Machine shops that check roughness with a portable tester often cannot reach the floor of a narrow, deep groove, because an ordinary probe meets the groove's edges first. They need a plug-in roughness probe for the tester they own. It rests on the groove floor on a skid and follows the surface with a stylus.

The tester stands on a column above the work, and its drive draws the probe back along the groove by up to 17.5 mm. Users plug it in by hand and brush it clean. It is a premium accessory: true readings come before price, but about 1,000 a year must repay any tooling.

The tester's socket is fixed. It takes a plug 7 mm across and 11.5 mm long, with a catch groove 6.4 mm across and 3.4 mm wide that starts 4.3 mm from the probe's shoulder, and a keyway 1.6 mm wide on top. Four 0.7 mm pins stand on a 1.8 mm square. The tester feeds two coils in series with 0.5 V at 20 kHz and reads the difference of their inductances.

| Need | Target or limit |
| --- | --- |
| Groove, running along the trace | from 3.5 mm wide, up to 9 mm deep |
| Height above groove floor, front 20 mm (passes under shoulders) | 16 mm at most |
| Length with plug | 90 mm at most |
| Body across | 12 mm at most |
| Mass | 30 g at most |
| Measuring range | 0.15 mm above and below the skid |
| Stylus force over that range | 1 to 4 mN |
| Stylus tip | ISO 3274, 90 degrees, 5 µm radius |
| Skid radius along the trace | at least 50 times the 0.8 mm cut-off |
| Drive's load on the skid | 0.4 N |
| Plugging and unplugging | 10 N |
| Shortest wave followed | 2.5 µm at 1 mm/s |

## Design

**Getting into the groove**

Only what fits a 3.5 mm slot may go below the groove's edge, and it has to go 9 mm down. A straight probe lowered whole into the groove would need its housing, arm and pivot inside 3.5 mm. I keep the housing above the work and send down two slim uprights: a leg with the skid, and a stylus behind it.

The skid's contact plane lies 10 mm below the body, so a 9 mm groove leaves 1 mm for tilt. The leg is 2.75 mm wide. The spare 0.75 mm, over 17.5 mm of travel and a head 5.3 mm long, allows the groove to lie about 1.9 degrees off the trace.

The nose above the leg is a 4.5 mm round set low, with its underside flush with the 10 mm body. Its top is then 14.2 mm above the groove floor. Nose and flange are one stainless turning, 25 mm long. Cutting the leg from the same piece would need a blank 19 mm high, most of it milled away. I mill the leg separately and silver-braze it into a slot in the nose.

The drive's 0.4 N acts 20.6 mm ahead of the nose's root, which gives 8.2 N·mm. The nose is open underneath for the arm. Counting only its two flanks as rectangles 0.8 by 2.4 mm, I = 2 × 0.8 × 2.4³ / 12 = 1.8 mm⁴, so the stress is about 5 MPa and the deflection about 0.003 mm. The two flange screws share 0.4 × 23.6 / 2.9 = 3.3 N.

The skid is synthetic ruby, ground to a 40 mm radius along the trace and crowned across. Lead-ins 0.35 mm long at both ends lift it over burrs. The stylus stands 2.9 mm behind its middle.

**A see-saw that presses with under 4 mN**

The tip needs 0.3 mm of travel at a few millinewtons. A ball-bearing pivot would put its play straight into the trace, and micrometres are what we measure. I hang the arm on a flat leaf of spring steel, which has neither play nor rubbing.

The leaf is 0.05 mm thick and bends at two necks, each 1.6 mm wide and 1.8 mm long. Their stiffness is 193,000 × 2 × 1.6 × 0.05³ / 12 / 1.8 = 3.6 N·mm per radian. At the stylus, 33.8 mm ahead, that is 3.1 mN per mm. A 0.1 mm leaf would be eight times stiffer, 25 mN per mm, and would add 7.5 mN over the range. That rules it out.

A coil spring 5.3 mm ahead of the pivot trims the force. It has 18 coils of 0.1 mm wire and a rate of about 0.028 N/mm. Set 0.15 mm short, it adds 0.028 × 0.15 × 5.3 / 33.8 = 0.66 mN at the tip. The arm's own weight gives the rest. I estimate 2.2 mN at rest.

Off the work, the rocker's tail lies against a stop screw and the tip stands 0.2 mm below the skid. At the other end the stylus holder meets the roof of the nose's slot, after 0.44 mm at the tip. The diamond's cone is 0.3 mm high, so the metal of the shank stays above the skid's plane. The necks see 193,000 × 0.05 × 0.0129 / (2 × 1.8) = 35 MPa at full swing. A knock could do worse, so the rocker has a keel 0.12 mm from the sleeve and a hump 0.12 mm from the frame's clamp plate. There the necks would still see 3 × 193,000 × 0.05 × 0.12 / 1.8² = 1,070 MPa, above full-hard 301's yield of 965, so both gaps must shrink.

The arm is a stainless capillary, 1.5 mm across with a 0.1 mm wall. Holder and rocker are aluminium and the stylus shank is another capillary, because every milligram ahead of the pivot slows the arm.

**Where the coils go**

Coils straight above the stylus would read the tip directly. But bobbin, core and the pad that carries the core stack 7.0 mm high before any cover, and 16 mm less a 9 mm groove leaves exactly 7. Letting the 3 mm wide pad dip into the groove would cut the side clearance to 0.25 mm. I put the coils behind the pivot, inside the body. There the core moves 13.4 / 33.8 = 0.4 of the tip's travel, and I accept the smaller signal.

A 2.1 mm ferrite core moves in a 2.6 mm bore inside two windings of 250 turns. The wire is 0.04 mm and each winding has about 46 ohms. The frame around them is brass, which would carry eddy currents at 20 kHz, so a ferrite yoke encloses the windings. Its gap faces the frame's window, where the wires leave. The core sits on a threaded stem. Turning it from below centres the core when tip and skid are level.

**Making and closing it**

The frame is the backbone: a brass bar 8.95 mm across, turned, then milled in open steps from below. A casting tool would not repay itself at 1,000 a year, and the leaf's seat, pegs and screw holes want cutting in one set-up anyway. Nose, holder, shell, stem and contacts are turned; leg and rocker are milled. The leaf is blanked in a small die, because its necks must repeat. Bobbin and insulator are small PEEK mouldings that stand soldering heat. Core and yoke are pressed and sintered. Screws, diamond and wire are bought.

The plug shell is nickel-plated brass, bonded into the frame. A radial screw sets its key upright and earths the frame. The aluminium sleeve, with a 0.5 mm wall, screws on to the shell's collar with an M8 × 0.5 thread and closes against the nose's flange. It needs no fastener of its own and comes off for resetting.

Assembly follows from the open sides. The arm is bonded in a jig, then its leaf is clamped on. The wound coil drops into the frame from above, the plug enters from the rear, and the leads, already on the contacts, are soldered to the coil's terminals through the window. The arm comes up from below, core into bobbin and leaf on to its pegs, and is clamped. Stop screw, spring and force screw follow from above. The nose, with leg and ruby, is lowered over the finished arm; its open underside makes that possible. With the probe wired to a tester, stand-out, force and zero are set and locked with varnish. The sleeve goes on last.

**Check against the brief**

- Groove: met. The leg is 2.75 mm wide and the reach is 10 mm. The holder hangs 0.25 mm below the body but is only 2 mm wide.
- Height at the front: met, 14.2 mm over the first 22 mm.
- Length and body: met, 80.5 mm and 10 mm.
- Mass: about 20 g by estimate, to be weighed.
- Range: met, 0.20 mm below the skid and 0.24 mm above.
- Stylus force: to be tested. I expect 2.4 to 3.5 mN over the range and just under 4 at the upper stop.
- Tip: met by the bought diamond.
- Skid radius: 40 mm is exactly the limit, 50 × 0.8, so the grinding tolerance must be set upward only.
- Skid load: met by nose and frame. The flange screws also hold the sleeve's tightening, so its torque must be set and their load worked out. The frame is thinnest at the coil, where two side walls, counted as 0.8 by 3 mm, carry 0.4 × 50.1 = 20 N·mm at about 8 MPa; brass yields above 120.
- Plugging: met by the shell going in. The collar's shoulder carries 10 N over 14.7 mm², 0.7 MPa; on withdrawal the 87 mm² bond sees 0.1 MPa on top of the sleeve's tightening, which waits on that torque; the radial screw backs it up. The pins' grip in the insulator on withdrawal is to be tested.
- Shortest wave: to be tested. At 1 mm/s, 2.5 µm means 400 Hz. I estimate that the arm bounces on its necks near 700 Hz and reads about 9% high at 400 Hz; slower traces are truer. The buyer must set the error allowed.
- Plug: met, 7 by 11.5 mm, with groove, keyway and pins at the brief's sizes.
- Brushing: not shown. Each 0.1 N sideways at the tip puts 0.1 × 14.7 / 5 × 0.9 / 0.00067 = 395 MPa in the necks. The holder's 0.4 mm side play in its slot must shrink.
- Cost: not costed. Moulds, leaf die and sintering tools must be quoted against 1,000 a year.

Some trade-offs remain. Gravity supplies much of the stylus force, so the probe works upright and not overhead. The tip hangs 14.7 mm below the pivot, so it shifts lengthwise by 0.43 of any height it follows. The signal is small, perhaps 24 mV per volt and millimetre, also to be tested. There is no seal at the stylus, since one would add force, so dirt can enter there. That stays open until a baffle clear of the arm is drawn.

design.py (build123d, millimetres) builds the pieces and their assembly, and ends with product, the parts list, where each made piece names the folder of its shop programs. Its other words: bodies: what moves as one, the first standing still; joins: how the copies of a body hold; joints: a tree, each at 0 in the pose drawn; stops: copies that meet at the end of a range; springs: their two ends; order: each copy with the way it comes from, and how far; show: about six seconds of the product at work; flexes: a piece that bends as the hinge; part_of: the larger machine; in_place: wound, tied or threaded where it sits; yearly: how many are made in a year; spec: the ratings, loads, sizes and flows of such a product; harnesses: wires and cables with their ends, holds and runs, cut to length.

FILE: design.py
"""Deep-groove pickup for a portable surface roughness tester."""
from math import acos, atan2, cos, degrees, hypot, pi, radians, sin, sqrt, tan

from build123d import *


# Places count from the nose's front on the body's axis: x toward the plug, z up as the pickup works.
LENGTH, NOSE_L, BODY_L = 80.5, 23, 46
BODY_D, PLUG_D, NOSE_D = 10, 7, 4.5
HEAD_H, REACH = 14.2, 10
BOND, MOULD_BOND = 0.05, 0.1  # play in a bonded seat: machined, moulded
M2, M16 = 2, 1.6  # threads

# Nose and flange
SKID_Z = -BODY_D / 2 - REACH
NOSE_Z = SKID_Z + HEAD_H - NOSE_D / 2
FLANGE_T, ROOT_R, NOSE_CHAMFER = 2, 1, 0.3
RIM_CHAMFER, RIM_ARC, RIM_RUNOUT = 0.4, 250, 1.5
SLOT_L, SLOT_W, SLOT_R, SLOT_ROOF = 6, 2.8, 0.8, -1.8
TROUGH_W = 2.2  # the slot runs on along the underside, so that the nose goes on over the finished arm
SCREW_PITCH, SCREW_Z, SCREW_HEAD, SINK_D = 4.5, 1.4, 3, 3.6  # ISO 7046 M1.6 in an ISO 15065 countersink
SCREW_L, SCREW_CLEAR = 5, 1.8
CROSS_D, CROSS_W, CROSS_DEPTH = 1.6, 0.4, 0.85
SCREW_YS = (-SCREW_PITCH / 2, SCREW_PITCH / 2)

# Skid leg and ruby
LEG_L, LEG_W, LEG_FOOT, LEG_CHAMFER = 2.8, SLOT_W - BOND, -14.1, 0.3
SKID_W, SKID_H, SKID_R, SKID_CROWN = 1.55, 1.8, 40, 1.2
RAMP_L, RAMP_H = 0.35, 0.2  # polished lead-in at both ends
LEG_H = SLOT_ROOF - LEG_FOOT
CHANNEL_W, CHANNEL_DEPTH = SKID_W + BOND, SKID_Z + SKID_H - LEG_FOOT

# Stylus
STYLUS_X, SHANK_D, SHANK_CHAMFER = 4.3, 1, 0.15
SHANK_WALL = 0.2
PROUD, STROKE = 0.2, 0.45  # tip below the skid at rest, and the holder's gap to its stop
TIP_D, TIP_IN = 0.6, 0.8  # the cone is higher than the tip can drop
HOLDER_W, HOLDER_BOTTOM, HOLDER_TOP = 2, -5.25, SLOT_ROOF - STROKE
SHANK_Z = SKID_Z - PROUD + TIP_D / 2
SHANK_L = HOLDER_TOP - SHANK_Z  # through the holder, flush with its top

# Sleeve and frame
FRAME_X, SHOULDER_X = NOSE_L + FLANGE_T, NOSE_L + BODY_L
SLEEVE_L, SLEEVE_CHAMFER = SHOULDER_X - FRAME_X, 0.15
SLEEVE_BORE, SLEEVE_DRILL, SLEEVE_RUNOUT = 9, 8.8, 0.5
COLLAR_D, COLLAR_PITCH, COLLAR_L, LIP_L = 8, 0.5, 3.5, 2.5  # the sleeve's lip screws on to the plug's collar
FRAME_D, FRAME_END = SLEEVE_BORE - BOND, SHOULDER_X - COLLAR_L
FRAME_CHAMFER, COLLAR_CHAMFER, CENTRE_DEPTH = 0.2, 0.3, 1.5
POCKET_X, BELLY_X, RING_X = 31, 47.5, 60  # where the steps of the underside begin
POCKET_Z, SEAT_Z, BELLY_Z = 1.3, -0.5, -1.7  # their heights
PASS_W, PASS_Z = 3, -1.5  # way for the arm
WINDOW_W, WINDOW_X = 5, 58  # takes the bobbin's lug and the slack of the leads
SCREW_TAP_DEPTH, SCREW_HOLE_D, SCREW_HOLE_DEPTH = 4, 1.25, 5
SOCKET_D, SOCKET_DEPTH = 6, 6  # seat of the plug shell
PLUG_SCREW_X, PLUG_SCREW_Z, PLUG_SCREW_L = 63, 4.2, 3  # sets the plug's key upright and earths the frame

# Leaf pivot: with the force spring and the arm's weight it loads the tip with 2.2 to just under 4 mN
BLOCK_END, LEAF_T, LEAF_W, LEAF_L, LEAF_R = 37.2, 0.05, 6.6, 13, 0.4
NECK_L, NECK_W = 1.8, 1.6
KNOCK = 0.12  # in a knock the keel meets the sleeve, or the hump the clamp plate, before the necks yield
CLAMP_L, CLAMP_W, CLAMP_T, CLAMP_HOLE, CLAMP_PITCH = 3.2, 7.4, 0.5, 1.8, 4
PEG_D, PEG_H, PEG_PLAY, PEG_OFF, PEG_PITCH = 1.2, 0.4, 0.01, 5.3, 4.6  # they line the arm up with the frame
LEAF_SCREW_L, LEAF_SCREW_HEAD, LEAF_SCREW_HIGH = 3, 2.5, 0.9
LEAF_SCREW_SLOT, LEAF_SCREW_DEEP, LEAF_TAP_DEPTH, LEAF_HOLE_DEPTH = 0.4, 0.45, 3, 3.6
PIVOT_X, CLAMP_OFF = BLOCK_END + NECK_L / 2, (NECK_L + CLAMP_L) / 2
CLAMP_YS, PEG_YS = (-CLAMP_PITCH / 2, CLAMP_PITCH / 2), (-PEG_PITCH / 2, PEG_PITCH / 2)
ARM_CLAMP_X, FRAME_CLAMP_X, SEAT_X = PIVOT_X - CLAMP_OFF, PIVOT_X + CLAMP_OFF, PIVOT_X + NECK_L / 2
ARM_PEG_X, FRAME_PEG_X = PIVOT_X - PEG_OFF, PIVOT_X + PEG_OFF
LEAF_Z = SEAT_Z - LEAF_T

# Differential coil
COIL_X, COIL_SEAT, LEDGE_Z = 51.5, 6.8, -1.2
BOBBIN_BORE, BOBBIN_WALL, BOBBIN_R, BASE_T, NOTCH_W = 2.6, 0.6, 0.15, 1, 0.6
LUG_L, TERMINAL_OFF, TERMINAL_PITCH, TERMINAL_D, TERMINAL_L, TERMINAL_HOLE = 5.6, 4.7, 1.1, 0.5, 4, 0.47
WINDING_D, WINDING_H, END_D, WRAP_H = 4.8, 1.2, 0.1, 0.6
COIL_TURNS, COIL_WIRE, COIL_VOLTS, COIL_AMPS, COIL_HZ = 250, 0.04, 0.25, 0.003, 20000  # each winding
YOKE_BORE, YOKE_GAP = 5.1, 2.6
CORE_D, CORE_BORE, CORE_L = 2.1, 0.5, 2.4
BASE_D, BOBBIN_D, LUG_W = COIL_SEAT - MOULD_BOND, YOKE_BORE - MOULD_BOND, WINDOW_W - MOULD_BOND
BARREL_D, YOKE_H = BOBBIN_BORE + 2 * BOBBIN_WALL, 2 * WINDING_H + BOBBIN_WALL
BOBBIN_H = BASE_T + YOKE_H + BOBBIN_WALL
WINDING_ZS = (BASE_T + WINDING_H / 2, BASE_T + YOKE_H - WINDING_H / 2)
TERMINAL_YS = [i * TERMINAL_PITCH for i in (-1.5, 0.5, 1.5, -0.5)]
LEVER = (COIL_X - PIVOT_X) / (PIVOT_X - STYLUS_X)
CORE_Z = LEDGE_Z + BASE_T + (YOKE_H - CORE_L) / 2 + PROUD * LEVER  # centred when the tip is level with the skid

# Arm
ARM_Z, TUBE_D, TUBE_WALL, TUBE_L = -3.1, 1.5, 0.1, 31
HOLDER_PIN_D, HOLDER_PIN_L = TUBE_D - 2 * TUBE_WALL - BOND, 3.5
KEEL_X, KEEL_W, KEEL_TOP, BLOCK_X, BLOCK_BOTTOM, BLOCK_R = 29, 2.2, -2, 31.5, -2.7, 0.8
TAIL_W, TAIL_TOP, TAIL_BOTTOM, PAD_W = 1, -2, -3.6, 3
STEM_D, STEM_THREAD_L, STEM_PIN_L, STEM_KEY_AF, STEM_KEY_DEPTH = 1, 2.2, 1.2, 0.7, 0.8
SPRING_D, SPRING_WIRE, SPRING_COILS = 1.3, 0.1, 18
SPRING_L, SPRING_FREE, SPRING_SEAT, SPRING_SUNK = 3.5, 3.65, 1.45, 1
FORCE_SCREW_L, STOP_X, STOP_SCREW_L, KEY_AF = 2, 46, 5, 0.9
TUBE_X = STYLUS_X + HOLDER_W / 2
TUBE_IN = TUBE_X + TUBE_L - KEEL_X
KEEL_BOTTOM, HUMP_Z = KNOCK - sqrt(SLEEVE_BORE ** 2 - KEEL_W ** 2) / 2, LEAF_Z - CLAMP_T - KNOCK
PAD_X, PAD_END, STEM_L = COIL_X - PAD_W / 2, COIL_X + PAD_W / 2, CORE_Z - TAIL_BOTTOM
SPRING_X, SPRING_Z = ARM_PEG_X, LEAF_Z - SPRING_SUNK
SWING = degrees(STROKE / (PIVOT_X - STYLUS_X + HOLDER_W / 2))

PLUG_L = LENGTH - SHOULDER_X
GROOVE_AT, GROOVE_W, GROOVE_D, PLUG_CHAMFER = 4.3, 3.4, 6.4, 0.5
SPIGOT_L, SPIGOT_BORE, SPIGOT_FLARE, SHELL_BORE, SHELL_DEPTH = 5, 2.4, 4.4, 4.4, 13.5
INSERT_D, INSERT_AT, INSERT_L, PIN_PITCH = 5, 4, 3, 1.8
KEYWAY_W, KEYWAY_AT, RIB_TOP = 1.6, 5.2, 3.1  # on top; takes the insulator's rib, then the socket's key
PIN_D, PIN_L, PIN_HOLE, PIN_COLLAR, PIN_COLLAR_L = 0.7, 3.5, 0.8, 1.2, 0.4
PIN_PRESS, PIN_TAPER, POST_L = 0.86, 0.5, 2
LEAD_L = 16
INSERT_X = SHOULDER_X + INSERT_AT
PINS = [(y * PIN_PITCH / 2, z * PIN_PITCH / 2) for z in (-1, 1) for y in (z, -z)]

UP = (Align.CENTER, Align.CENTER, Align.MIN)
DOWN = (Align.CENTER, Align.CENTER, Align.MAX)


def make_nose():
    """Guard and flange in one piece; the nose's underside runs flush with the body."""
    with BuildPart() as nose:
        with BuildSketch(Plane.XY.offset(NOSE_Z)) as half:
            Polygon((0, 0), (FRAME_X, 0), (FRAME_X, BODY_D), (NOSE_L, BODY_D),
                    (NOSE_L, NOSE_D / 2), (0, NOSE_D / 2), align=None)
            fillet(half.vertices().sort_by_distance((NOSE_L, NOSE_D / 2))[0], ROOT_R)
            chamfer(half.vertices().sort_by_distance((0, NOSE_D / 2))[0], NOSE_CHAMFER)
        revolve(axis=Axis((0, 0, NOSE_Z), (1, 0, 0)))
        with BuildSketch(Plane.YZ):
            Circle(BODY_D / 2)
        extrude(amount=FRAME_X, mode=Mode.INTERSECT)
        # the rim's chamfer runs out on each side of the nose
        runout_r = BODY_D / 2 - RIM_CHAMFER + RIM_RUNOUT
        with BuildSketch(Plane.XZ.rotated((-RIM_ARC / 2, 0, 0))):
            Polygon((NOSE_L, runout_r - RIM_RUNOUT), (NOSE_L + RIM_RUNOUT, runout_r), (NOSE_L, runout_r), align=None)
        revolve(axis=Axis.X, revolution_arc=RIM_ARC, mode=Mode.SUBTRACT)
        with Locations(Plane.YZ.offset(NOSE_L)):
            with PolarLocations(runout_r, 2, 90 - RIM_ARC / 2, RIM_ARC, endpoint=True):
                Cone(RIM_RUNOUT, 0, RIM_RUNOUT, align=UP, mode=Mode.SUBTRACT)
            with Locations([(y, SCREW_Z) for y in SCREW_YS]):
                Cone(SINK_D / 2, 0, SINK_D / 2, align=UP, mode=Mode.SUBTRACT)
                Cylinder(SCREW_CLEAR / 2, FLANGE_T, align=UP, mode=Mode.SUBTRACT)
        with BuildSketch(Plane.XY.offset(SLOT_ROOF)):
            RectangleRounded(2 * SLOT_L, SLOT_W, SLOT_R)
            Rectangle(2 * FRAME_X, TROUGH_W)
        extrude(amount=-NOSE_D, mode=Mode.SUBTRACT)
    return nose.part


def make_leg():
    with BuildPart() as leg:
        Box(LEG_L, LEG_W, LEG_H, align=UP)
        chamfer(leg.edges().filter_by(Axis.X).group_by(Axis.Z)[0], LEG_CHAMFER)
        Box(LEG_L, CHANNEL_W, CHANNEL_DEPTH, align=UP, mode=Mode.SUBTRACT)
    return leg.part


def make_skid():
    """Ruby, crowned across and curved along the trace."""
    with BuildPart() as skid:
        with BuildSketch(Plane.YZ):
            with Locations((0, SKID_CROWN)):
                Circle(SKID_CROWN)
                Rectangle(2 * SKID_CROWN, SKID_H, align=(Align.CENTER, Align.MIN))
        revolve(axis=Axis((0, 0, SKID_R), (0, 1, 0)))
        Box(LEG_L, SKID_W, SKID_H, align=UP, mode=Mode.INTERSECT)
        for side in 0, -1:
            end = skid.faces().filter_by(Axis.X).sort_by(Axis.X)[side]
            chamfer(end.edges().sort_by(Axis.Z)[0], RAMP_H, RAMP_L, reference=end)
    return skid.part


def make_holder():
    """Joins the stylus to the arm, into whose tube its pin goes; its origin is on the arm's axis."""
    with BuildPart() as holder:
        with Locations((0, 0, HOLDER_BOTTOM - ARM_Z)):
            Box(HOLDER_W, HOLDER_W, HOLDER_TOP - HOLDER_BOTTOM, align=UP)
        with Locations(Plane.YZ.offset(HOLDER_W / 2)):
            Cylinder(HOLDER_PIN_D / 2, HOLDER_PIN_L, align=UP)
        Hole((SHANK_D + BOND) / 2)
    return holder.part


def make_shank():
    with BuildPart() as shank:
        Cylinder(SHANK_D / 2, SHANK_L, align=UP)
        chamfer(shank.edges().group_by(Axis.Z)[0], SHANK_CHAMFER)
        Hole(SHANK_D / 2 - SHANK_WALL)
        Cylinder((TIP_D + BOND) / 2, TIP_IN, align=UP, mode=Mode.SUBTRACT)
    return shank.part


def make_diamond():
    """ISO 3274 tip: a cone of 90 degrees."""
    with BuildPart() as diamond:
        with BuildSketch(Plane.XZ):
            Polygon((0, -TIP_D / 2), (TIP_D / 2, 0), (TIP_D / 2, TIP_IN), (0, TIP_IN), align=None)
        revolve(axis=Axis.Z)
    return diamond.part


def make_sleeve():
    """Screwed on dry, up to the flange."""
    with BuildPart() as sleeve:
        Cylinder(BODY_D / 2, SLEEVE_L, align=UP)
        chamfer(sleeve.edges().filter_by(GeomType.CIRCLE), SLEEVE_CHAMFER)
        Hole(COLLAR_D / 2)
        Cylinder(SLEEVE_DRILL / 2, SLEEVE_L - LIP_L, align=UP, mode=Mode.SUBTRACT)
        Cylinder(SLEEVE_BORE / 2, SLEEVE_L - LIP_L - SLEEVE_RUNOUT, align=UP, mode=Mode.SUBTRACT)
    return sleeve.part


def make_frame():
    """Carries nose, pivot, coil and plug; the arm hangs in its stepped underside."""
    with BuildPart() as frame:
        with BuildSketch(Plane.YZ.offset(FRAME_X)):
            Circle(FRAME_D / 2)
        extrude(amount=FRAME_END - FRAME_X)
        chamfer(frame.edges().filter_by(GeomType.CIRCLE), FRAME_CHAMFER)
        with BuildSketch(Plane.XZ):
            Polygon((POCKET_X, -FRAME_D), (RING_X, -FRAME_D), (RING_X, BELLY_Z), (BELLY_X, BELLY_Z), (BELLY_X, SEAT_Z),
                    (SEAT_X, SEAT_Z), (SEAT_X, POCKET_Z), (POCKET_X, POCKET_Z), align=None)
        extrude(amount=FRAME_D, both=True, mode=Mode.SUBTRACT)
        with Locations([(FRAME_PEG_X, y, SEAT_Z) for y in PEG_YS]):
            Cylinder(PEG_D / 2, PEG_H, align=DOWN)
        with Locations((FRAME_X, 0, PASS_Z)):
            Box(POCKET_X - FRAME_X, PASS_W, FRAME_D, align=(Align.MIN, Align.CENTER, Align.MAX), mode=Mode.SUBTRACT)
        with BuildSketch(Plane.XY.offset(BELLY_Z)):
            SlotCenterPoint(((COIL_X + WINDOW_X) / 2, 0), (COIL_X, 0), WINDOW_W)
            with Locations((SPRING_X, 0), (STOP_X, 0)):
                Circle(M2 / 2)
        extrude(amount=FRAME_D, mode=Mode.SUBTRACT)
        with Locations((COIL_X, 0, LEDGE_Z)):
            Cylinder(COIL_SEAT / 2, FRAME_D, align=UP, mode=Mode.SUBTRACT)
        with Locations([(FRAME_CLAMP_X, y, SEAT_Z) for y in CLAMP_YS]):
            Cylinder(M16 / 2, LEAF_TAP_DEPTH, align=UP, mode=Mode.SUBTRACT)
            Cylinder(SCREW_HOLE_D / 2, LEAF_HOLE_DEPTH, align=UP, mode=Mode.SUBTRACT)
        with Locations(Plane.YZ.offset(FRAME_X)), Locations([(y, SCREW_Z) for y in SCREW_YS]):
            Cylinder(M16 / 2, SCREW_TAP_DEPTH, align=UP, mode=Mode.SUBTRACT)
            Cylinder(SCREW_HOLE_D / 2, SCREW_HOLE_DEPTH, align=UP, mode=Mode.SUBTRACT)
        with Locations(Plane.YZ.offset(FRAME_X)):
            Cone(CENTRE_DEPTH * tan(radians(30)), 0, CENTRE_DEPTH, align=UP, mode=Mode.SUBTRACT)
        with Locations(Plane.YZ.offset(FRAME_END)):
            Hole(SOCKET_D / 2, SOCKET_DEPTH)
        with Locations((PLUG_SCREW_X, 0, PLUG_SCREW_Z - SINK_D / 2)):
            Cone(0, SINK_D, SINK_D, align=UP, mode=Mode.SUBTRACT)
            Cylinder(SCREW_CLEAR / 2, SINK_D, align=UP, mode=Mode.SUBTRACT)
    return frame.part


def make_rocker():
    """Pivot block with a keel for the arm tube and a tail for the core."""
    with BuildPart() as rocker:
        with BuildSketch(Plane.XY.offset(KEEL_BOTTOM)) as plan:
            for start, end, width in ((KEEL_X, BLOCK_X, KEEL_W), (BLOCK_X, BLOCK_END, LEAF_W),
                                      (BLOCK_END, PAD_X, TAIL_W), (PAD_X, PAD_END, PAD_W)):
                with Locations(((start + end) / 2, 0)):
                    Rectangle(end - start, width)
            roots = plan.vertices().filter_by_position(Axis.Y, -KEEL_W / 2, KEEL_W / 2)
            fillet(roots.filter_by_position(Axis.X, BLOCK_X, PAD_X), BLOCK_R)
        extrude(amount=LEAF_Z - KEEL_BOTTOM)
        with BuildSketch(Plane.XZ):
            Polygon((KEEL_X, KEEL_BOTTOM), (BLOCK_END, KEEL_BOTTOM), (BLOCK_END, TAIL_BOTTOM), (PAD_END, TAIL_BOTTOM),
                    (PAD_END, TAIL_TOP), (FRAME_CLAMP_X, TAIL_TOP), (FRAME_CLAMP_X, HUMP_Z), (BLOCK_END, HUMP_Z),
                    (BLOCK_END, LEAF_Z), (BLOCK_X, LEAF_Z), (BLOCK_X, KEEL_TOP), (KEEL_X, KEEL_TOP), align=None)
        extrude(amount=LEAF_W, both=True, mode=Mode.INTERSECT)
        with Locations([(KEEL_X, side * (KEEL_W + LEAF_W) / 2, BLOCK_BOTTOM) for side in (-1, 1)]):
            Box(PIVOT_X - KEEL_X, LEAF_W, LEAF_W, align=(Align.MIN, Align.CENTER, Align.MAX), mode=Mode.SUBTRACT)
        with Locations([(ARM_PEG_X, y, LEAF_Z) for y in PEG_YS]):
            Cylinder(PEG_D / 2, PEG_H, align=UP)
        with Locations([(ARM_CLAMP_X, y) for y in CLAMP_YS], (COIL_X, 0)):
            Hole(M16 / 2)
        with Locations((SPRING_X, 0, LEAF_Z)):
            Hole(SPRING_SEAT / 2, SPRING_SUNK)
        with Locations(Plane.YZ.offset(KEEL_X)), Locations((0, ARM_Z)):
            Hole((TUBE_D + BOND) / 2, TUBE_IN)
    return rocker.part


def make_arm_tube():
    with BuildPart() as tube:
        Cylinder(TUBE_D / 2, TUBE_L, align=UP)
        Hole(TUBE_D / 2 - TUBE_WALL)
    return tube.part


def make_leaf():
    """The two necks beside the window are the pivot; the force spring passes between the pegs' holes."""
    with BuildPart() as leaf:
        with BuildSketch():
            RectangleRounded(LEAF_L, LEAF_W, LEAF_R)
            RectangleRounded(NECK_L, LEAF_W - 2 * NECK_W, LEAF_R, mode=Mode.SUBTRACT)
            with GridLocations(2 * CLAMP_OFF, CLAMP_PITCH, 2, 2):
                Circle(CLAMP_HOLE / 2, mode=Mode.SUBTRACT)
            with GridLocations(2 * PEG_OFF, PEG_PITCH, 2, 2):
                Circle((PEG_D + PEG_PLAY) / 2, mode=Mode.SUBTRACT)
            with Locations((-PEG_OFF, 0)):
                Circle(CLAMP_HOLE / 2, mode=Mode.SUBTRACT)
        extrude(amount=LEAF_T)
    return leaf.part


def make_clamp_plate():
    with BuildPart() as plate:
        with BuildSketch():
            RectangleRounded(CLAMP_L, CLAMP_W, LEAF_R)
            with GridLocations(0, CLAMP_PITCH, 1, 2):
                Circle(CLAMP_HOLE / 2, mode=Mode.SUBTRACT)
        extrude(amount=CLAMP_T)
    return plate.part


def make_spring():
    with BuildPart() as spring:
        Cylinder(SPRING_D / 2, SPRING_L, align=UP)
        Hole(SPRING_D / 2 - SPRING_WIRE)
    return spring.part


def make_stem():
    """Screwed up or down in the rocker's tail, with a key from below, it sets the electrical zero."""
    with BuildPart() as stem:
        Cylinder(M16 / 2, STEM_THREAD_L, align=UP)
        chamfer(stem.edges().group_by(Axis.Z)[0], M16 / 8)
        Cylinder(STEM_D / 2, STEM_L, align=UP)
        Cylinder((CORE_BORE - BOND) / 2, STEM_L + STEM_PIN_L, align=UP)
        with BuildSketch():
            RegularPolygon(STEM_KEY_AF / 2, 6, major_radius=False)
        extrude(amount=STEM_KEY_DEPTH, mode=Mode.SUBTRACT)
        Cylinder(STEM_KEY_AF / 2, 1.5 * STEM_KEY_DEPTH, align=UP, mode=Mode.SUBTRACT)
    return stem.part


def make_core():
    with BuildPart() as core:
        Cylinder(CORE_D / 2, CORE_L, align=UP)
        Hole(CORE_BORE / 2)
    return core.part


def make_bobbin():
    """Its base sits on the frame's ledge; the notch leads the inner ends of both windings out to the lug."""
    with BuildPart() as bobbin:
        Cylinder(BARREL_D / 2, BOBBIN_H, align=UP)
        with BuildSketch():
            Circle(BASE_D / 2)
            Rectangle(LUG_L, LUG_W, align=(Align.MIN, Align.CENTER))
        extrude(amount=BASE_T)
        with Locations([(0, 0, z + WINDING_H / 2) for z in WINDING_ZS]):
            Cylinder(BOBBIN_D / 2, BOBBIN_WALL, align=UP)
        fillet(bobbin.edges().filter_by(GeomType.CIRCLE).group_by(SortBy.RADIUS)[0], BOBBIN_R)
        with Locations((BARREL_D / 2 + BOBBIN_R, 0, BASE_T + WINDING_H)):
            Box(BOBBIN_D, NOTCH_W, BOBBIN_WALL, align=(Align.MIN, Align.CENTER, Align.MIN), mode=Mode.SUBTRACT)
        Hole(BOBBIN_BORE / 2)
        with Locations([(TERMINAL_OFF, y) for y in TERMINAL_YS]):
            Hole(TERMINAL_HOLE / 2)
    return bobbin.part


def make_terminal():
    with BuildPart() as terminal:
        Cylinder(TERMINAL_D / 2, TERMINAL_L, align=UP)
    return terminal.part


def make_yoke():
    """Carries the windings' return flux and keeps it out of the frame; their ends leave by its gap."""
    with BuildPart() as yoke:
        Cylinder(BASE_D / 2, YOKE_H, align=UP)
        Hole(YOKE_BORE / 2)
        Box(BASE_D, YOKE_GAP, YOKE_H, align=(Align.MIN, Align.CENTER, Align.MIN), mode=Mode.SUBTRACT)
    return yoke.part


def make_winding():
    """Both ends of its wire, doubled and twisted, run out to their terminals and are wrapped round them."""
    with BuildPart() as winding:
        Cylinder(WINDING_D / 2, WINDING_H)
        for y in TERMINAL_YS[:2]:
            with Locations(Plane((0, 0, 0), z_dir=(TERMINAL_OFF, y, 0))):
                Cylinder(END_D / 2, hypot(TERMINAL_OFF, y), align=UP)
            with Locations((TERMINAL_OFF, y)):
                Cylinder(TERMINAL_D / 2 + END_D, WRAP_H)
                Hole(TERMINAL_D / 2)
        Hole(BARREL_D / 2)
        fillet(winding.edges().filter_by(lambda edge: abs(edge.length - pi * BARREL_D) < BOND), BOBBIN_R)
    return winding.part


def make_shell():
    """Plug shell; its origin is at the body's shoulder."""
    with BuildPart() as shell:
        Cylinder(COLLAR_D / 2, COLLAR_L, align=DOWN)
        chamfer(shell.edges().filter_by(GeomType.CIRCLE), COLLAR_CHAMFER)
        Cylinder(PLUG_D / 2, PLUG_L, align=UP)
        chamfer(shell.edges().group_by(Axis.Z)[-1], PLUG_CHAMFER)
        Cylinder((SOCKET_D - BOND) / 2, COLLAR_L + SPIGOT_L, align=DOWN)
        chamfer(shell.edges().group_by(Axis.Z)[0], FRAME_CHAMFER)
        with BuildSketch(Plane.XZ):
            with Locations((GROOVE_D / 2, GROOVE_AT)):
                Rectangle(PLUG_D - GROOVE_D, GROOVE_W, align=Align.MIN)
        revolve(axis=Axis.Z, mode=Mode.SUBTRACT)
        with Locations((0, 0, PLUG_L)):
            CounterBoreHole(SPIGOT_BORE / 2, SHELL_BORE / 2, SHELL_DEPTH)
            Hole(INSERT_D / 2, PLUG_L - INSERT_AT)
        with Locations((0, 0, -COLLAR_L - SPIGOT_L)):
            Cone(SPIGOT_FLARE / 2, 0, SPIGOT_FLARE / 2, align=UP, mode=Mode.SUBTRACT)
        with BuildSketch(Plane.XZ):
            SlotCenterPoint((0, PLUG_L), (0, KEYWAY_AT), KEYWAY_W)
            with Locations((0, PLUG_SCREW_X - SHOULDER_X)):
                Circle(M16 / 2)
        extrude(amount=-PLUG_D, mode=Mode.SUBTRACT)
    return shell.part


def make_insulator():
    """Holds the pins; its rib lies in the shell's keyway."""
    with BuildPart() as insulator:
        Cylinder((INSERT_D - MOULD_BOND) / 2, INSERT_L, align=UP)
        with Locations((0, 0, KEYWAY_AT - INSERT_AT)):
            Box(KEYWAY_W - BOND, RIB_TOP, INSERT_AT + INSERT_L - KEYWAY_AT, align=(Align.CENTER, Align.MIN, Align.MIN))
        with Locations(PINS):
            Hole(PIN_HOLE / 2)
    return insulator.part


def make_contact():
    """A rigid pin with a solder post, pressed in from the mating side up to its collar, which takes the socket's push."""
    with BuildPart() as contact:
        Cylinder(PIN_D / 2, INSERT_L + PIN_COLLAR_L + PIN_L, align=UP)
        chamfer(contact.edges().group_by(Axis.Z)[-1], PIN_D / 5)
        Cylinder(PIN_D / 2, POST_L, align=DOWN)
        Cone(PIN_D / 2, PIN_PRESS / 2, PIN_TAPER, align=UP)
        with Locations((0, 0, INSERT_L)):
            Cylinder(PIN_PRESS / 2, INSERT_L - PIN_TAPER, align=DOWN)
            Cylinder(PIN_COLLAR / 2, PIN_COLLAR_L, align=UP)
    return contact.part


def make_countersunk_screw(length):
    """ISO 7046, cross recess H0."""
    with BuildPart() as screw:
        Cylinder(M16 / 2, length, align=DOWN)
        chamfer(screw.edges().group_by(Axis.Z)[0], M16 / 8)
        Cone(0, SINK_D / 2, SINK_D / 2, align=DOWN)
        Cylinder(SCREW_HEAD / 2, length, align=DOWN, mode=Mode.INTERSECT)
        for plane in Plane.XZ, Plane.YZ:
            with BuildSketch(plane):
                Trapezoid(CROSS_D, CROSS_DEPTH, 55, rotation=180, align=(Align.CENTER, Align.MIN))
            extrude(amount=CROSS_W / 2, both=True, mode=Mode.SUBTRACT)
    return screw.part


def make_leaf_screw():
    with BuildPart() as screw:
        Cylinder(LEAF_SCREW_HEAD / 2, LEAF_SCREW_HIGH, align=UP)
        fillet(screw.edges().group_by(Axis.Z)[-1], LEAF_SCREW_HIGH / 3)
        with Locations((0, 0, LEAF_SCREW_HIGH)):
            Box(LEAF_SCREW_HEAD, LEAF_SCREW_SLOT, LEAF_SCREW_DEEP, align=DOWN, mode=Mode.SUBTRACT)
        Cylinder(M16 / 2, LEAF_SCREW_L, align=DOWN)
        chamfer(screw.edges().group_by(Axis.Z)[0], M16 / 8)
    return screw.part


def make_set_screw(length):
    with BuildPart() as screw:
        Cylinder(M2 / 2, length, align=DOWN)
        chamfer(screw.edges().group_by(Axis.Z)[0], M2 / 8)
        with BuildSketch():
            RegularPolygon(KEY_AF / 2, 6, major_radius=False)
        extrude(amount=-0.4 * length, mode=Mode.SUBTRACT)
    return screw.part


HEEL = (LEG_W / 2, -LEG_FOOT - LEG_CHAMFER)
ROLL = degrees(acos(BODY_D / 2 / hypot(*HEEL)) + atan2(*HEEL))
POSE = Location((0, 0, BODY_D / 2), (-ROLL, 0, 0))
ALONG = Plane.YZ.location  # lays a piece's own z along the pickup


def place(x=0, y=0, z=0):
    return POSE * Pos(x, y, z)


def point(x, y, z):
    return list(place(x, y, z).position)


ABOVE, BELOW = ([0, s * sin(radians(ROLL)), s * cos(radians(ROLL))] for s in (1, -1))
ACROSS, FRONT, REAR = [0, cos(radians(ROLL)), -sin(radians(ROLL))], [-1, 0, 0], [1, 0, 0]

if __name__ == "__main__":
    flange_screw, leaf_screw, plate = make_countersunk_screw(SCREW_L), make_leaf_screw(), make_clamp_plate()
    winding, terminal, contact = make_winding(), make_terminal(), make_contact()
    assembly = Compound(children=[
        place() * make_frame(),  # Frame-1
        place(FRAME_X) * ALONG * make_sleeve(),  # Sleeve-1
        place() * make_nose(),  # Nose-1
        *[place(NOSE_L, y, SCREW_Z) * Rot(0, -90, 0) * flange_screw for y in SCREW_YS],  # Flange screw
        place(LEG_L / 2, 0, LEG_FOOT) * make_leg(),  # Skid leg-1
        place(LEG_L / 2, 0, SKID_Z) * make_skid(),  # Skid-1
        place() * make_rocker(),  # Rocker-1
        place(TUBE_X, 0, ARM_Z) * ALONG * make_arm_tube(),  # Arm tube-1
        place(STYLUS_X, 0, ARM_Z) * make_holder(),  # Stylus holder-1
        place(STYLUS_X, 0, SHANK_Z) * make_shank(),  # Stylus shank-1
        place(STYLUS_X, 0, SHANK_Z) * make_diamond(),  # Diamond tip-1
        place(PIVOT_X, 0, LEAF_Z) * make_leaf(),  # Pivot leaf-1
        place(ARM_CLAMP_X, 0, SEAT_Z) * plate,  # Clamp plate-1
        place(FRAME_CLAMP_X, 0, LEAF_Z - CLAMP_T) * plate,  # Clamp plate-2
        *[place(ARM_CLAMP_X, y, SEAT_Z + CLAMP_T) * leaf_screw for y in CLAMP_YS],  # Leaf screw
        *[place(FRAME_CLAMP_X, y, LEAF_Z - CLAMP_T) * Rot(180, 0, 0) * leaf_screw for y in CLAMP_YS],  # Leaf screw
        place(SPRING_X, 0, SPRING_Z) * make_spring(),  # Force spring-1
        place(SPRING_X, 0, SPRING_Z + SPRING_L + FORCE_SCREW_L) * make_set_screw(FORCE_SCREW_L),  # Force screw-1
        place(STOP_X, 0, TAIL_TOP + STOP_SCREW_L) * make_set_screw(STOP_SCREW_L),  # Stop screw-1
        place(COIL_X, 0, TAIL_BOTTOM) * make_stem(),  # Core stem-1
        place(COIL_X, 0, CORE_Z) * make_core(),  # Core-1
        place(COIL_X, 0, LEDGE_Z) * make_bobbin(),  # Bobbin-1
        *[place(COIL_X, 0, LEDGE_Z + z) * Rot(180 * n, 0, 0) * winding for n, z in enumerate(WINDING_ZS)],  # Winding
        place(COIL_X, 0, LEDGE_Z + BASE_T) * make_yoke(),  # Yoke-1
        *[place(COIL_X + TERMINAL_OFF, y, LEDGE_Z) * terminal for y in TERMINAL_YS],  # Terminal
        place(SHOULDER_X) * ALONG * make_shell(),  # Plug shell-1
        place(PLUG_SCREW_X, 0, PLUG_SCREW_Z) * make_countersunk_screw(PLUG_SCREW_L),  # Plug screw-1
        place(INSERT_X) * ALONG * make_insulator(),  # Insulator-1
        *[place(INSERT_X, y, z) * ALONG * contact for y, z in PINS],  # Contact
    ])


def made(folder, material, finish, **more):
    return {"folder": folder, "material": material, "finish": finish, **more}


def thread(d, pitch, start, end, male=True):
    return [{"male": male, "d": d, "pitch": pitch, "from": [0, 0, start], "to": [0, 0, end]}]


def countersunk(length, grams):
    return {"bought": f"countersunk screw ISO 7046 M1.6 x {length}, cross recess", "material": "bolt steel 23MnB4",
            "finish": "blackened steel", "grams": grams, "threads": thread(M16, 0.35, (M16 - SINK_D) / 2, -length)}


def put(way, travel, *copies):
    return {"put": list(copies), "from": way, "travel": travel}


def lead(n, net, colour):
    """From a terminal to a contact of its own; the tester closes the half bridge."""
    y, z = PINS[n]
    post = point(COIL_X + TERMINAL_OFF + TERMINAL_D / 2, TERMINAL_YS[n], LEDGE_Z + BASE_T + YOKE_H / 2)
    return {"name": f"Lead {n + 1}", "after": "Plug screw-1",
            "ends": {"post": {"on": f"Terminal-{n + 1}", "by": "solder", "at": post, "out": REAR},
                     "pin": {"on": f"Contact-{n + 1}", "by": "solder", "at": point(INSERT_X - POST_L, y, z), "out": FRONT,
                             "after": f"Contact-{n + 1}"}},
            "runs": [["post", LEAD_L, "pin"]],
            "wires": [[net, "post.1", "pin.1", f"AWG36 PTFE {colour}", COIL_AMPS]]}


NETS = {"LOWER_START": "red", "LOWER_END": "black", "UPPER_START": "yellow", "UPPER_END": "blue"}
CONTACTS, TERMINALS = ([f"{piece}-{n + 1}" for n in range(len(NETS))] for piece in ("Contact", "Terminal"))
LEVEL = SWING * PROUD / STROKE  # the tip is level with the skid

product = {
    "name": "Deep-groove pickup for a surface roughness tester",
    "yearly": 1000,
    "part_of": "portable surface roughness tester",
    "pieces": {
        "Frame": made("frame", "brass C360", "brass"),
        "Sleeve": made("sleeve", "aluminium 6061-T6", "satin anodised aluminium",
                       threads=thread(COLLAR_D, COLLAR_PITCH, SLEEVE_L - LIP_L, SLEEVE_L, male=False)),
        "Nose": made("nose", "stainless steel 303", "stainless steel"),
        "Skid leg": made("skid_leg", "stainless steel 303", "stainless steel"),
        "Skid": made("skid", "crystal sapphire", "#5a0c1c plastic"),  # polished synthetic ruby
        "Rocker": made("rocker", "aluminium 7075-T6", "aluminium"),
        "Arm tube": made("arm_tube", "stainless steel 304", "stainless steel"),  # hard drawn
        "Stylus holder": made("stylus_holder", "aluminium 7075-T6", "aluminium"),
        "Stylus shank": made("stylus_shank", "stainless steel 304", "stainless steel"),
        "Pivot leaf": made("pivot_leaf", "stainless spring steel 301", "stainless steel", flexible=True),
        "Clamp plate": made("clamp_plate", "stainless steel 304", "stainless steel"),
        "Force spring": made("force_spring", "stainless steel 304", "stainless steel"),
        "Core stem": made("core_stem", "aluminium 7075-T6", "aluminium", threads=thread(M16, 0.35, 0, STEM_THREAD_L)),
        "Core": made("core", "ceramic ferrite MnZn", "dark grey plastic"),  # bare ferrite
        "Bobbin": made("bobbin", "PEEK", "#c8b48c plastic"),
        "Winding": made("winding", "copper winding", "copper"),
        "Yoke": made("yoke", "ceramic ferrite MnZn", "dark grey plastic"),  # bare ferrite
        "Terminal": made("terminal", "phosphor bronze", "tin"),
        "Plug shell": made("plug_shell", "brass C360", "nickel", threads=thread(COLLAR_D, COLLAR_PITCH, -COLLAR_L, 0)),
        "Insulator": made("insulator", "PEEK", "#c8b48c plastic"),
        "Contact": made("contact", "brass C360", "gold"),
        "Diamond tip": {"bought": "diamond stylus tip, ISO 3274, 90 degrees, radius 5 um", "material": "diamond",
                        "finish": "clear", "grams": 0.001},
        "Flange screw": countersunk(SCREW_L, 0.1),
        "Plug screw": countersunk(PLUG_SCREW_L, 0.07),
        "Leaf screw": {"bought": "spectacle screw M1.6 x 3, head 2.5, slotted, stainless", "material": "stainless steel 304",
                       "finish": "stainless steel", "grams": 0.077,
                       "threads": thread(M16, 0.35, 0, -LEAF_SCREW_L)},
        "Force screw": {"bought": f"ISO4026 M2x{FORCE_SCREW_L}"},
        "Stop screw": {"bought": f"ISO4026 M2x{STOP_SCREW_L}"},
    },
    "bodies": {
        "housing": ["Frame-1"],
        "arm": ["Rocker-1", "Arm tube-1", "Stylus holder-1", "Stylus shank-1", "Diamond tip-1",
                "Clamp plate-1", "Leaf screw-1", "Leaf screw-2", "Core stem-1", "Core-1"],
    },
    "joins": [
        ["Skid leg-1", "Nose-1", "solder"],  # silver-brazed with a torch
        ["Diamond tip-1", "Stylus shank-1", "glue"],  # epoxy, in a seat deeper than it is wide
        ["Skid-1", "Skid leg-1", "glue"], ["Arm tube-1", "Rocker-1", "glue"], ["Stylus holder-1", "Arm tube-1", "glue"],
        ["Stylus shank-1", "Stylus holder-1", "glue"], ["Core-1", "Core stem-1", "glue"],
        ["Bobbin-1", "Frame-1", "glue"], ["Yoke-1", "Bobbin-1", "glue"],
        ["Winding-1", "Bobbin-1", "glue"], ["Winding-2", "Bobbin-1", "glue"],  # soaked with varnish
        ["Plug shell-1", "Frame-1", "glue"], ["Insulator-1", "Plug shell-1", "glue"],
        *[[copy, "Insulator-1", "press"] for copy in CONTACTS], *[[copy, "Bobbin-1", "press"] for copy in TERMINALS],
        *[[f"Winding-{n // 2 + 1}", copy, "solder"] for n, copy in enumerate(TERMINALS)],
        # locking varnish on the threads
        *[[copy, "Rocker-1", "glue"] for copy in ("Leaf screw-1", "Leaf screw-2", "Core stem-1")],
        *[[copy, "Frame-1", "glue"] for copy in (
            "Leaf screw-3", "Leaf screw-4", "Flange screw-1", "Flange screw-2", "Force screw-1", "Stop screw-1")],
    ],
    "joints": [{"name": "stylus", "type": "hinge", "on": "housing", "moves": "arm", "flexes": "Pivot leaf-1",
                "at": point(PIVOT_X, 0, LEAF_Z + LEAF_T / 2), "axis": ACROSS, "range": [0, SWING]}],
    "stops": [{"joint": "stylus", "at": 0, "between": ["Rocker-1", "Stop screw-1"]},
              {"joint": "stylus", "at": SWING, "between": ["Stylus holder-1", "Nose-1"]}],
    "springs": [{"copy": "Force spring-1", "from": ["arm", point(SPRING_X, 0, SPRING_Z)],
                 "to": ["housing", point(SPRING_X, 0, SPRING_Z + SPRING_L)]}],
    "harnesses": [lead(n, net, NETS[net]) for n, net in enumerate(NETS)],
    "order": [
        {"group": "stylus", "steps": [{"put": ["Stylus shank-1"]}, put(BELOW, 3, "Diamond tip-1")]},
        {"group": "head", "steps": [{"put": ["Nose-1"]}, put(BELOW, 6, "Skid leg-1"), put(BELOW, 4, "Skid-1")]},
        # the arm is bonded on the bench, in a jig that holds the stylus square to the leaf's seat
        {"group": "lever", "steps": [
            {"put": ["Rocker-1"]}, put(FRONT, 10, "Arm tube-1"), put(FRONT, 6, "Stylus holder-1"), put(BELOW, 5, "@stylus"),
            put(ABOVE, 5, "Core stem-1"), put(ABOVE, 5, "Core-1"),
            put(ABOVE, 5, "Pivot leaf-1"), put(ABOVE, 5, "Clamp plate-1"), put(ABOVE, 6, "Leaf screw-1", "Leaf screw-2")]},
        {"group": "coil", "steps": [{"put": ["Bobbin-1"]}, put(ABOVE, 6, *TERMINALS),
                                    {"put": ["Winding-1", "Winding-2"], "in_place": "wound"}, put(ABOVE, 6, "Yoke-1")]},
        {"group": "insert", "steps": [{"put": ["Insulator-1"]}, put(REAR, 10, *CONTACTS)]},
        {"group": "plug", "steps": [{"put": ["Plug shell-1"]}, put(REAR, 14, "@insert")]},
        {"put": ["Frame-1"]}, put(ABOVE, 8, "@coil"), put(REAR, 8, "@plug"), put(ABOVE, 5, "Plug screw-1"),
        put(BELOW, 12, "@lever"), put(ACROSS, 12, "Clamp plate-2"), put(BELOW, 10, "Leaf screw-3", "Leaf screw-4"),
        put(ABOVE, 8, "Stop screw-1"), put(ABOVE, 8, "Force spring-1"), put(ABOVE, 5, "Force screw-1"),
        put(ABOVE, 16, "@head"), put(FRONT, 30, "Flange screw-1", "Flange screw-2"),
        # wired to a tester, the open pickup has its stand-out, force and zero set and locked
        put(REAR, 60, "Sleeve-1"),
    ],
    "show": [{"move": {"stylus": LEVEL}, "seconds": 1},
             *[{"move": {"stylus": SWING * part}, "seconds": 0.5} for part in (0.8, 0.1, 0.65, 0.2, 0.95, 0.1, 0.75, 0.45)],
             {"move": {"stylus": 0}, "seconds": 1}],
    "spec": {"size": [LENGTH, None, None], "volts": 2 * COIL_VOLTS, "watts": 0.0008,
             "mates": [["Plug shell-1", "7 mm four-pole pickup plug"]],
             "loads": [{"on": "Skid-1", "newtons": 0.4, "way": ABOVE},
                       {"on": "Plug shell-1", "newtons": 10, "way": FRONT}]},
}
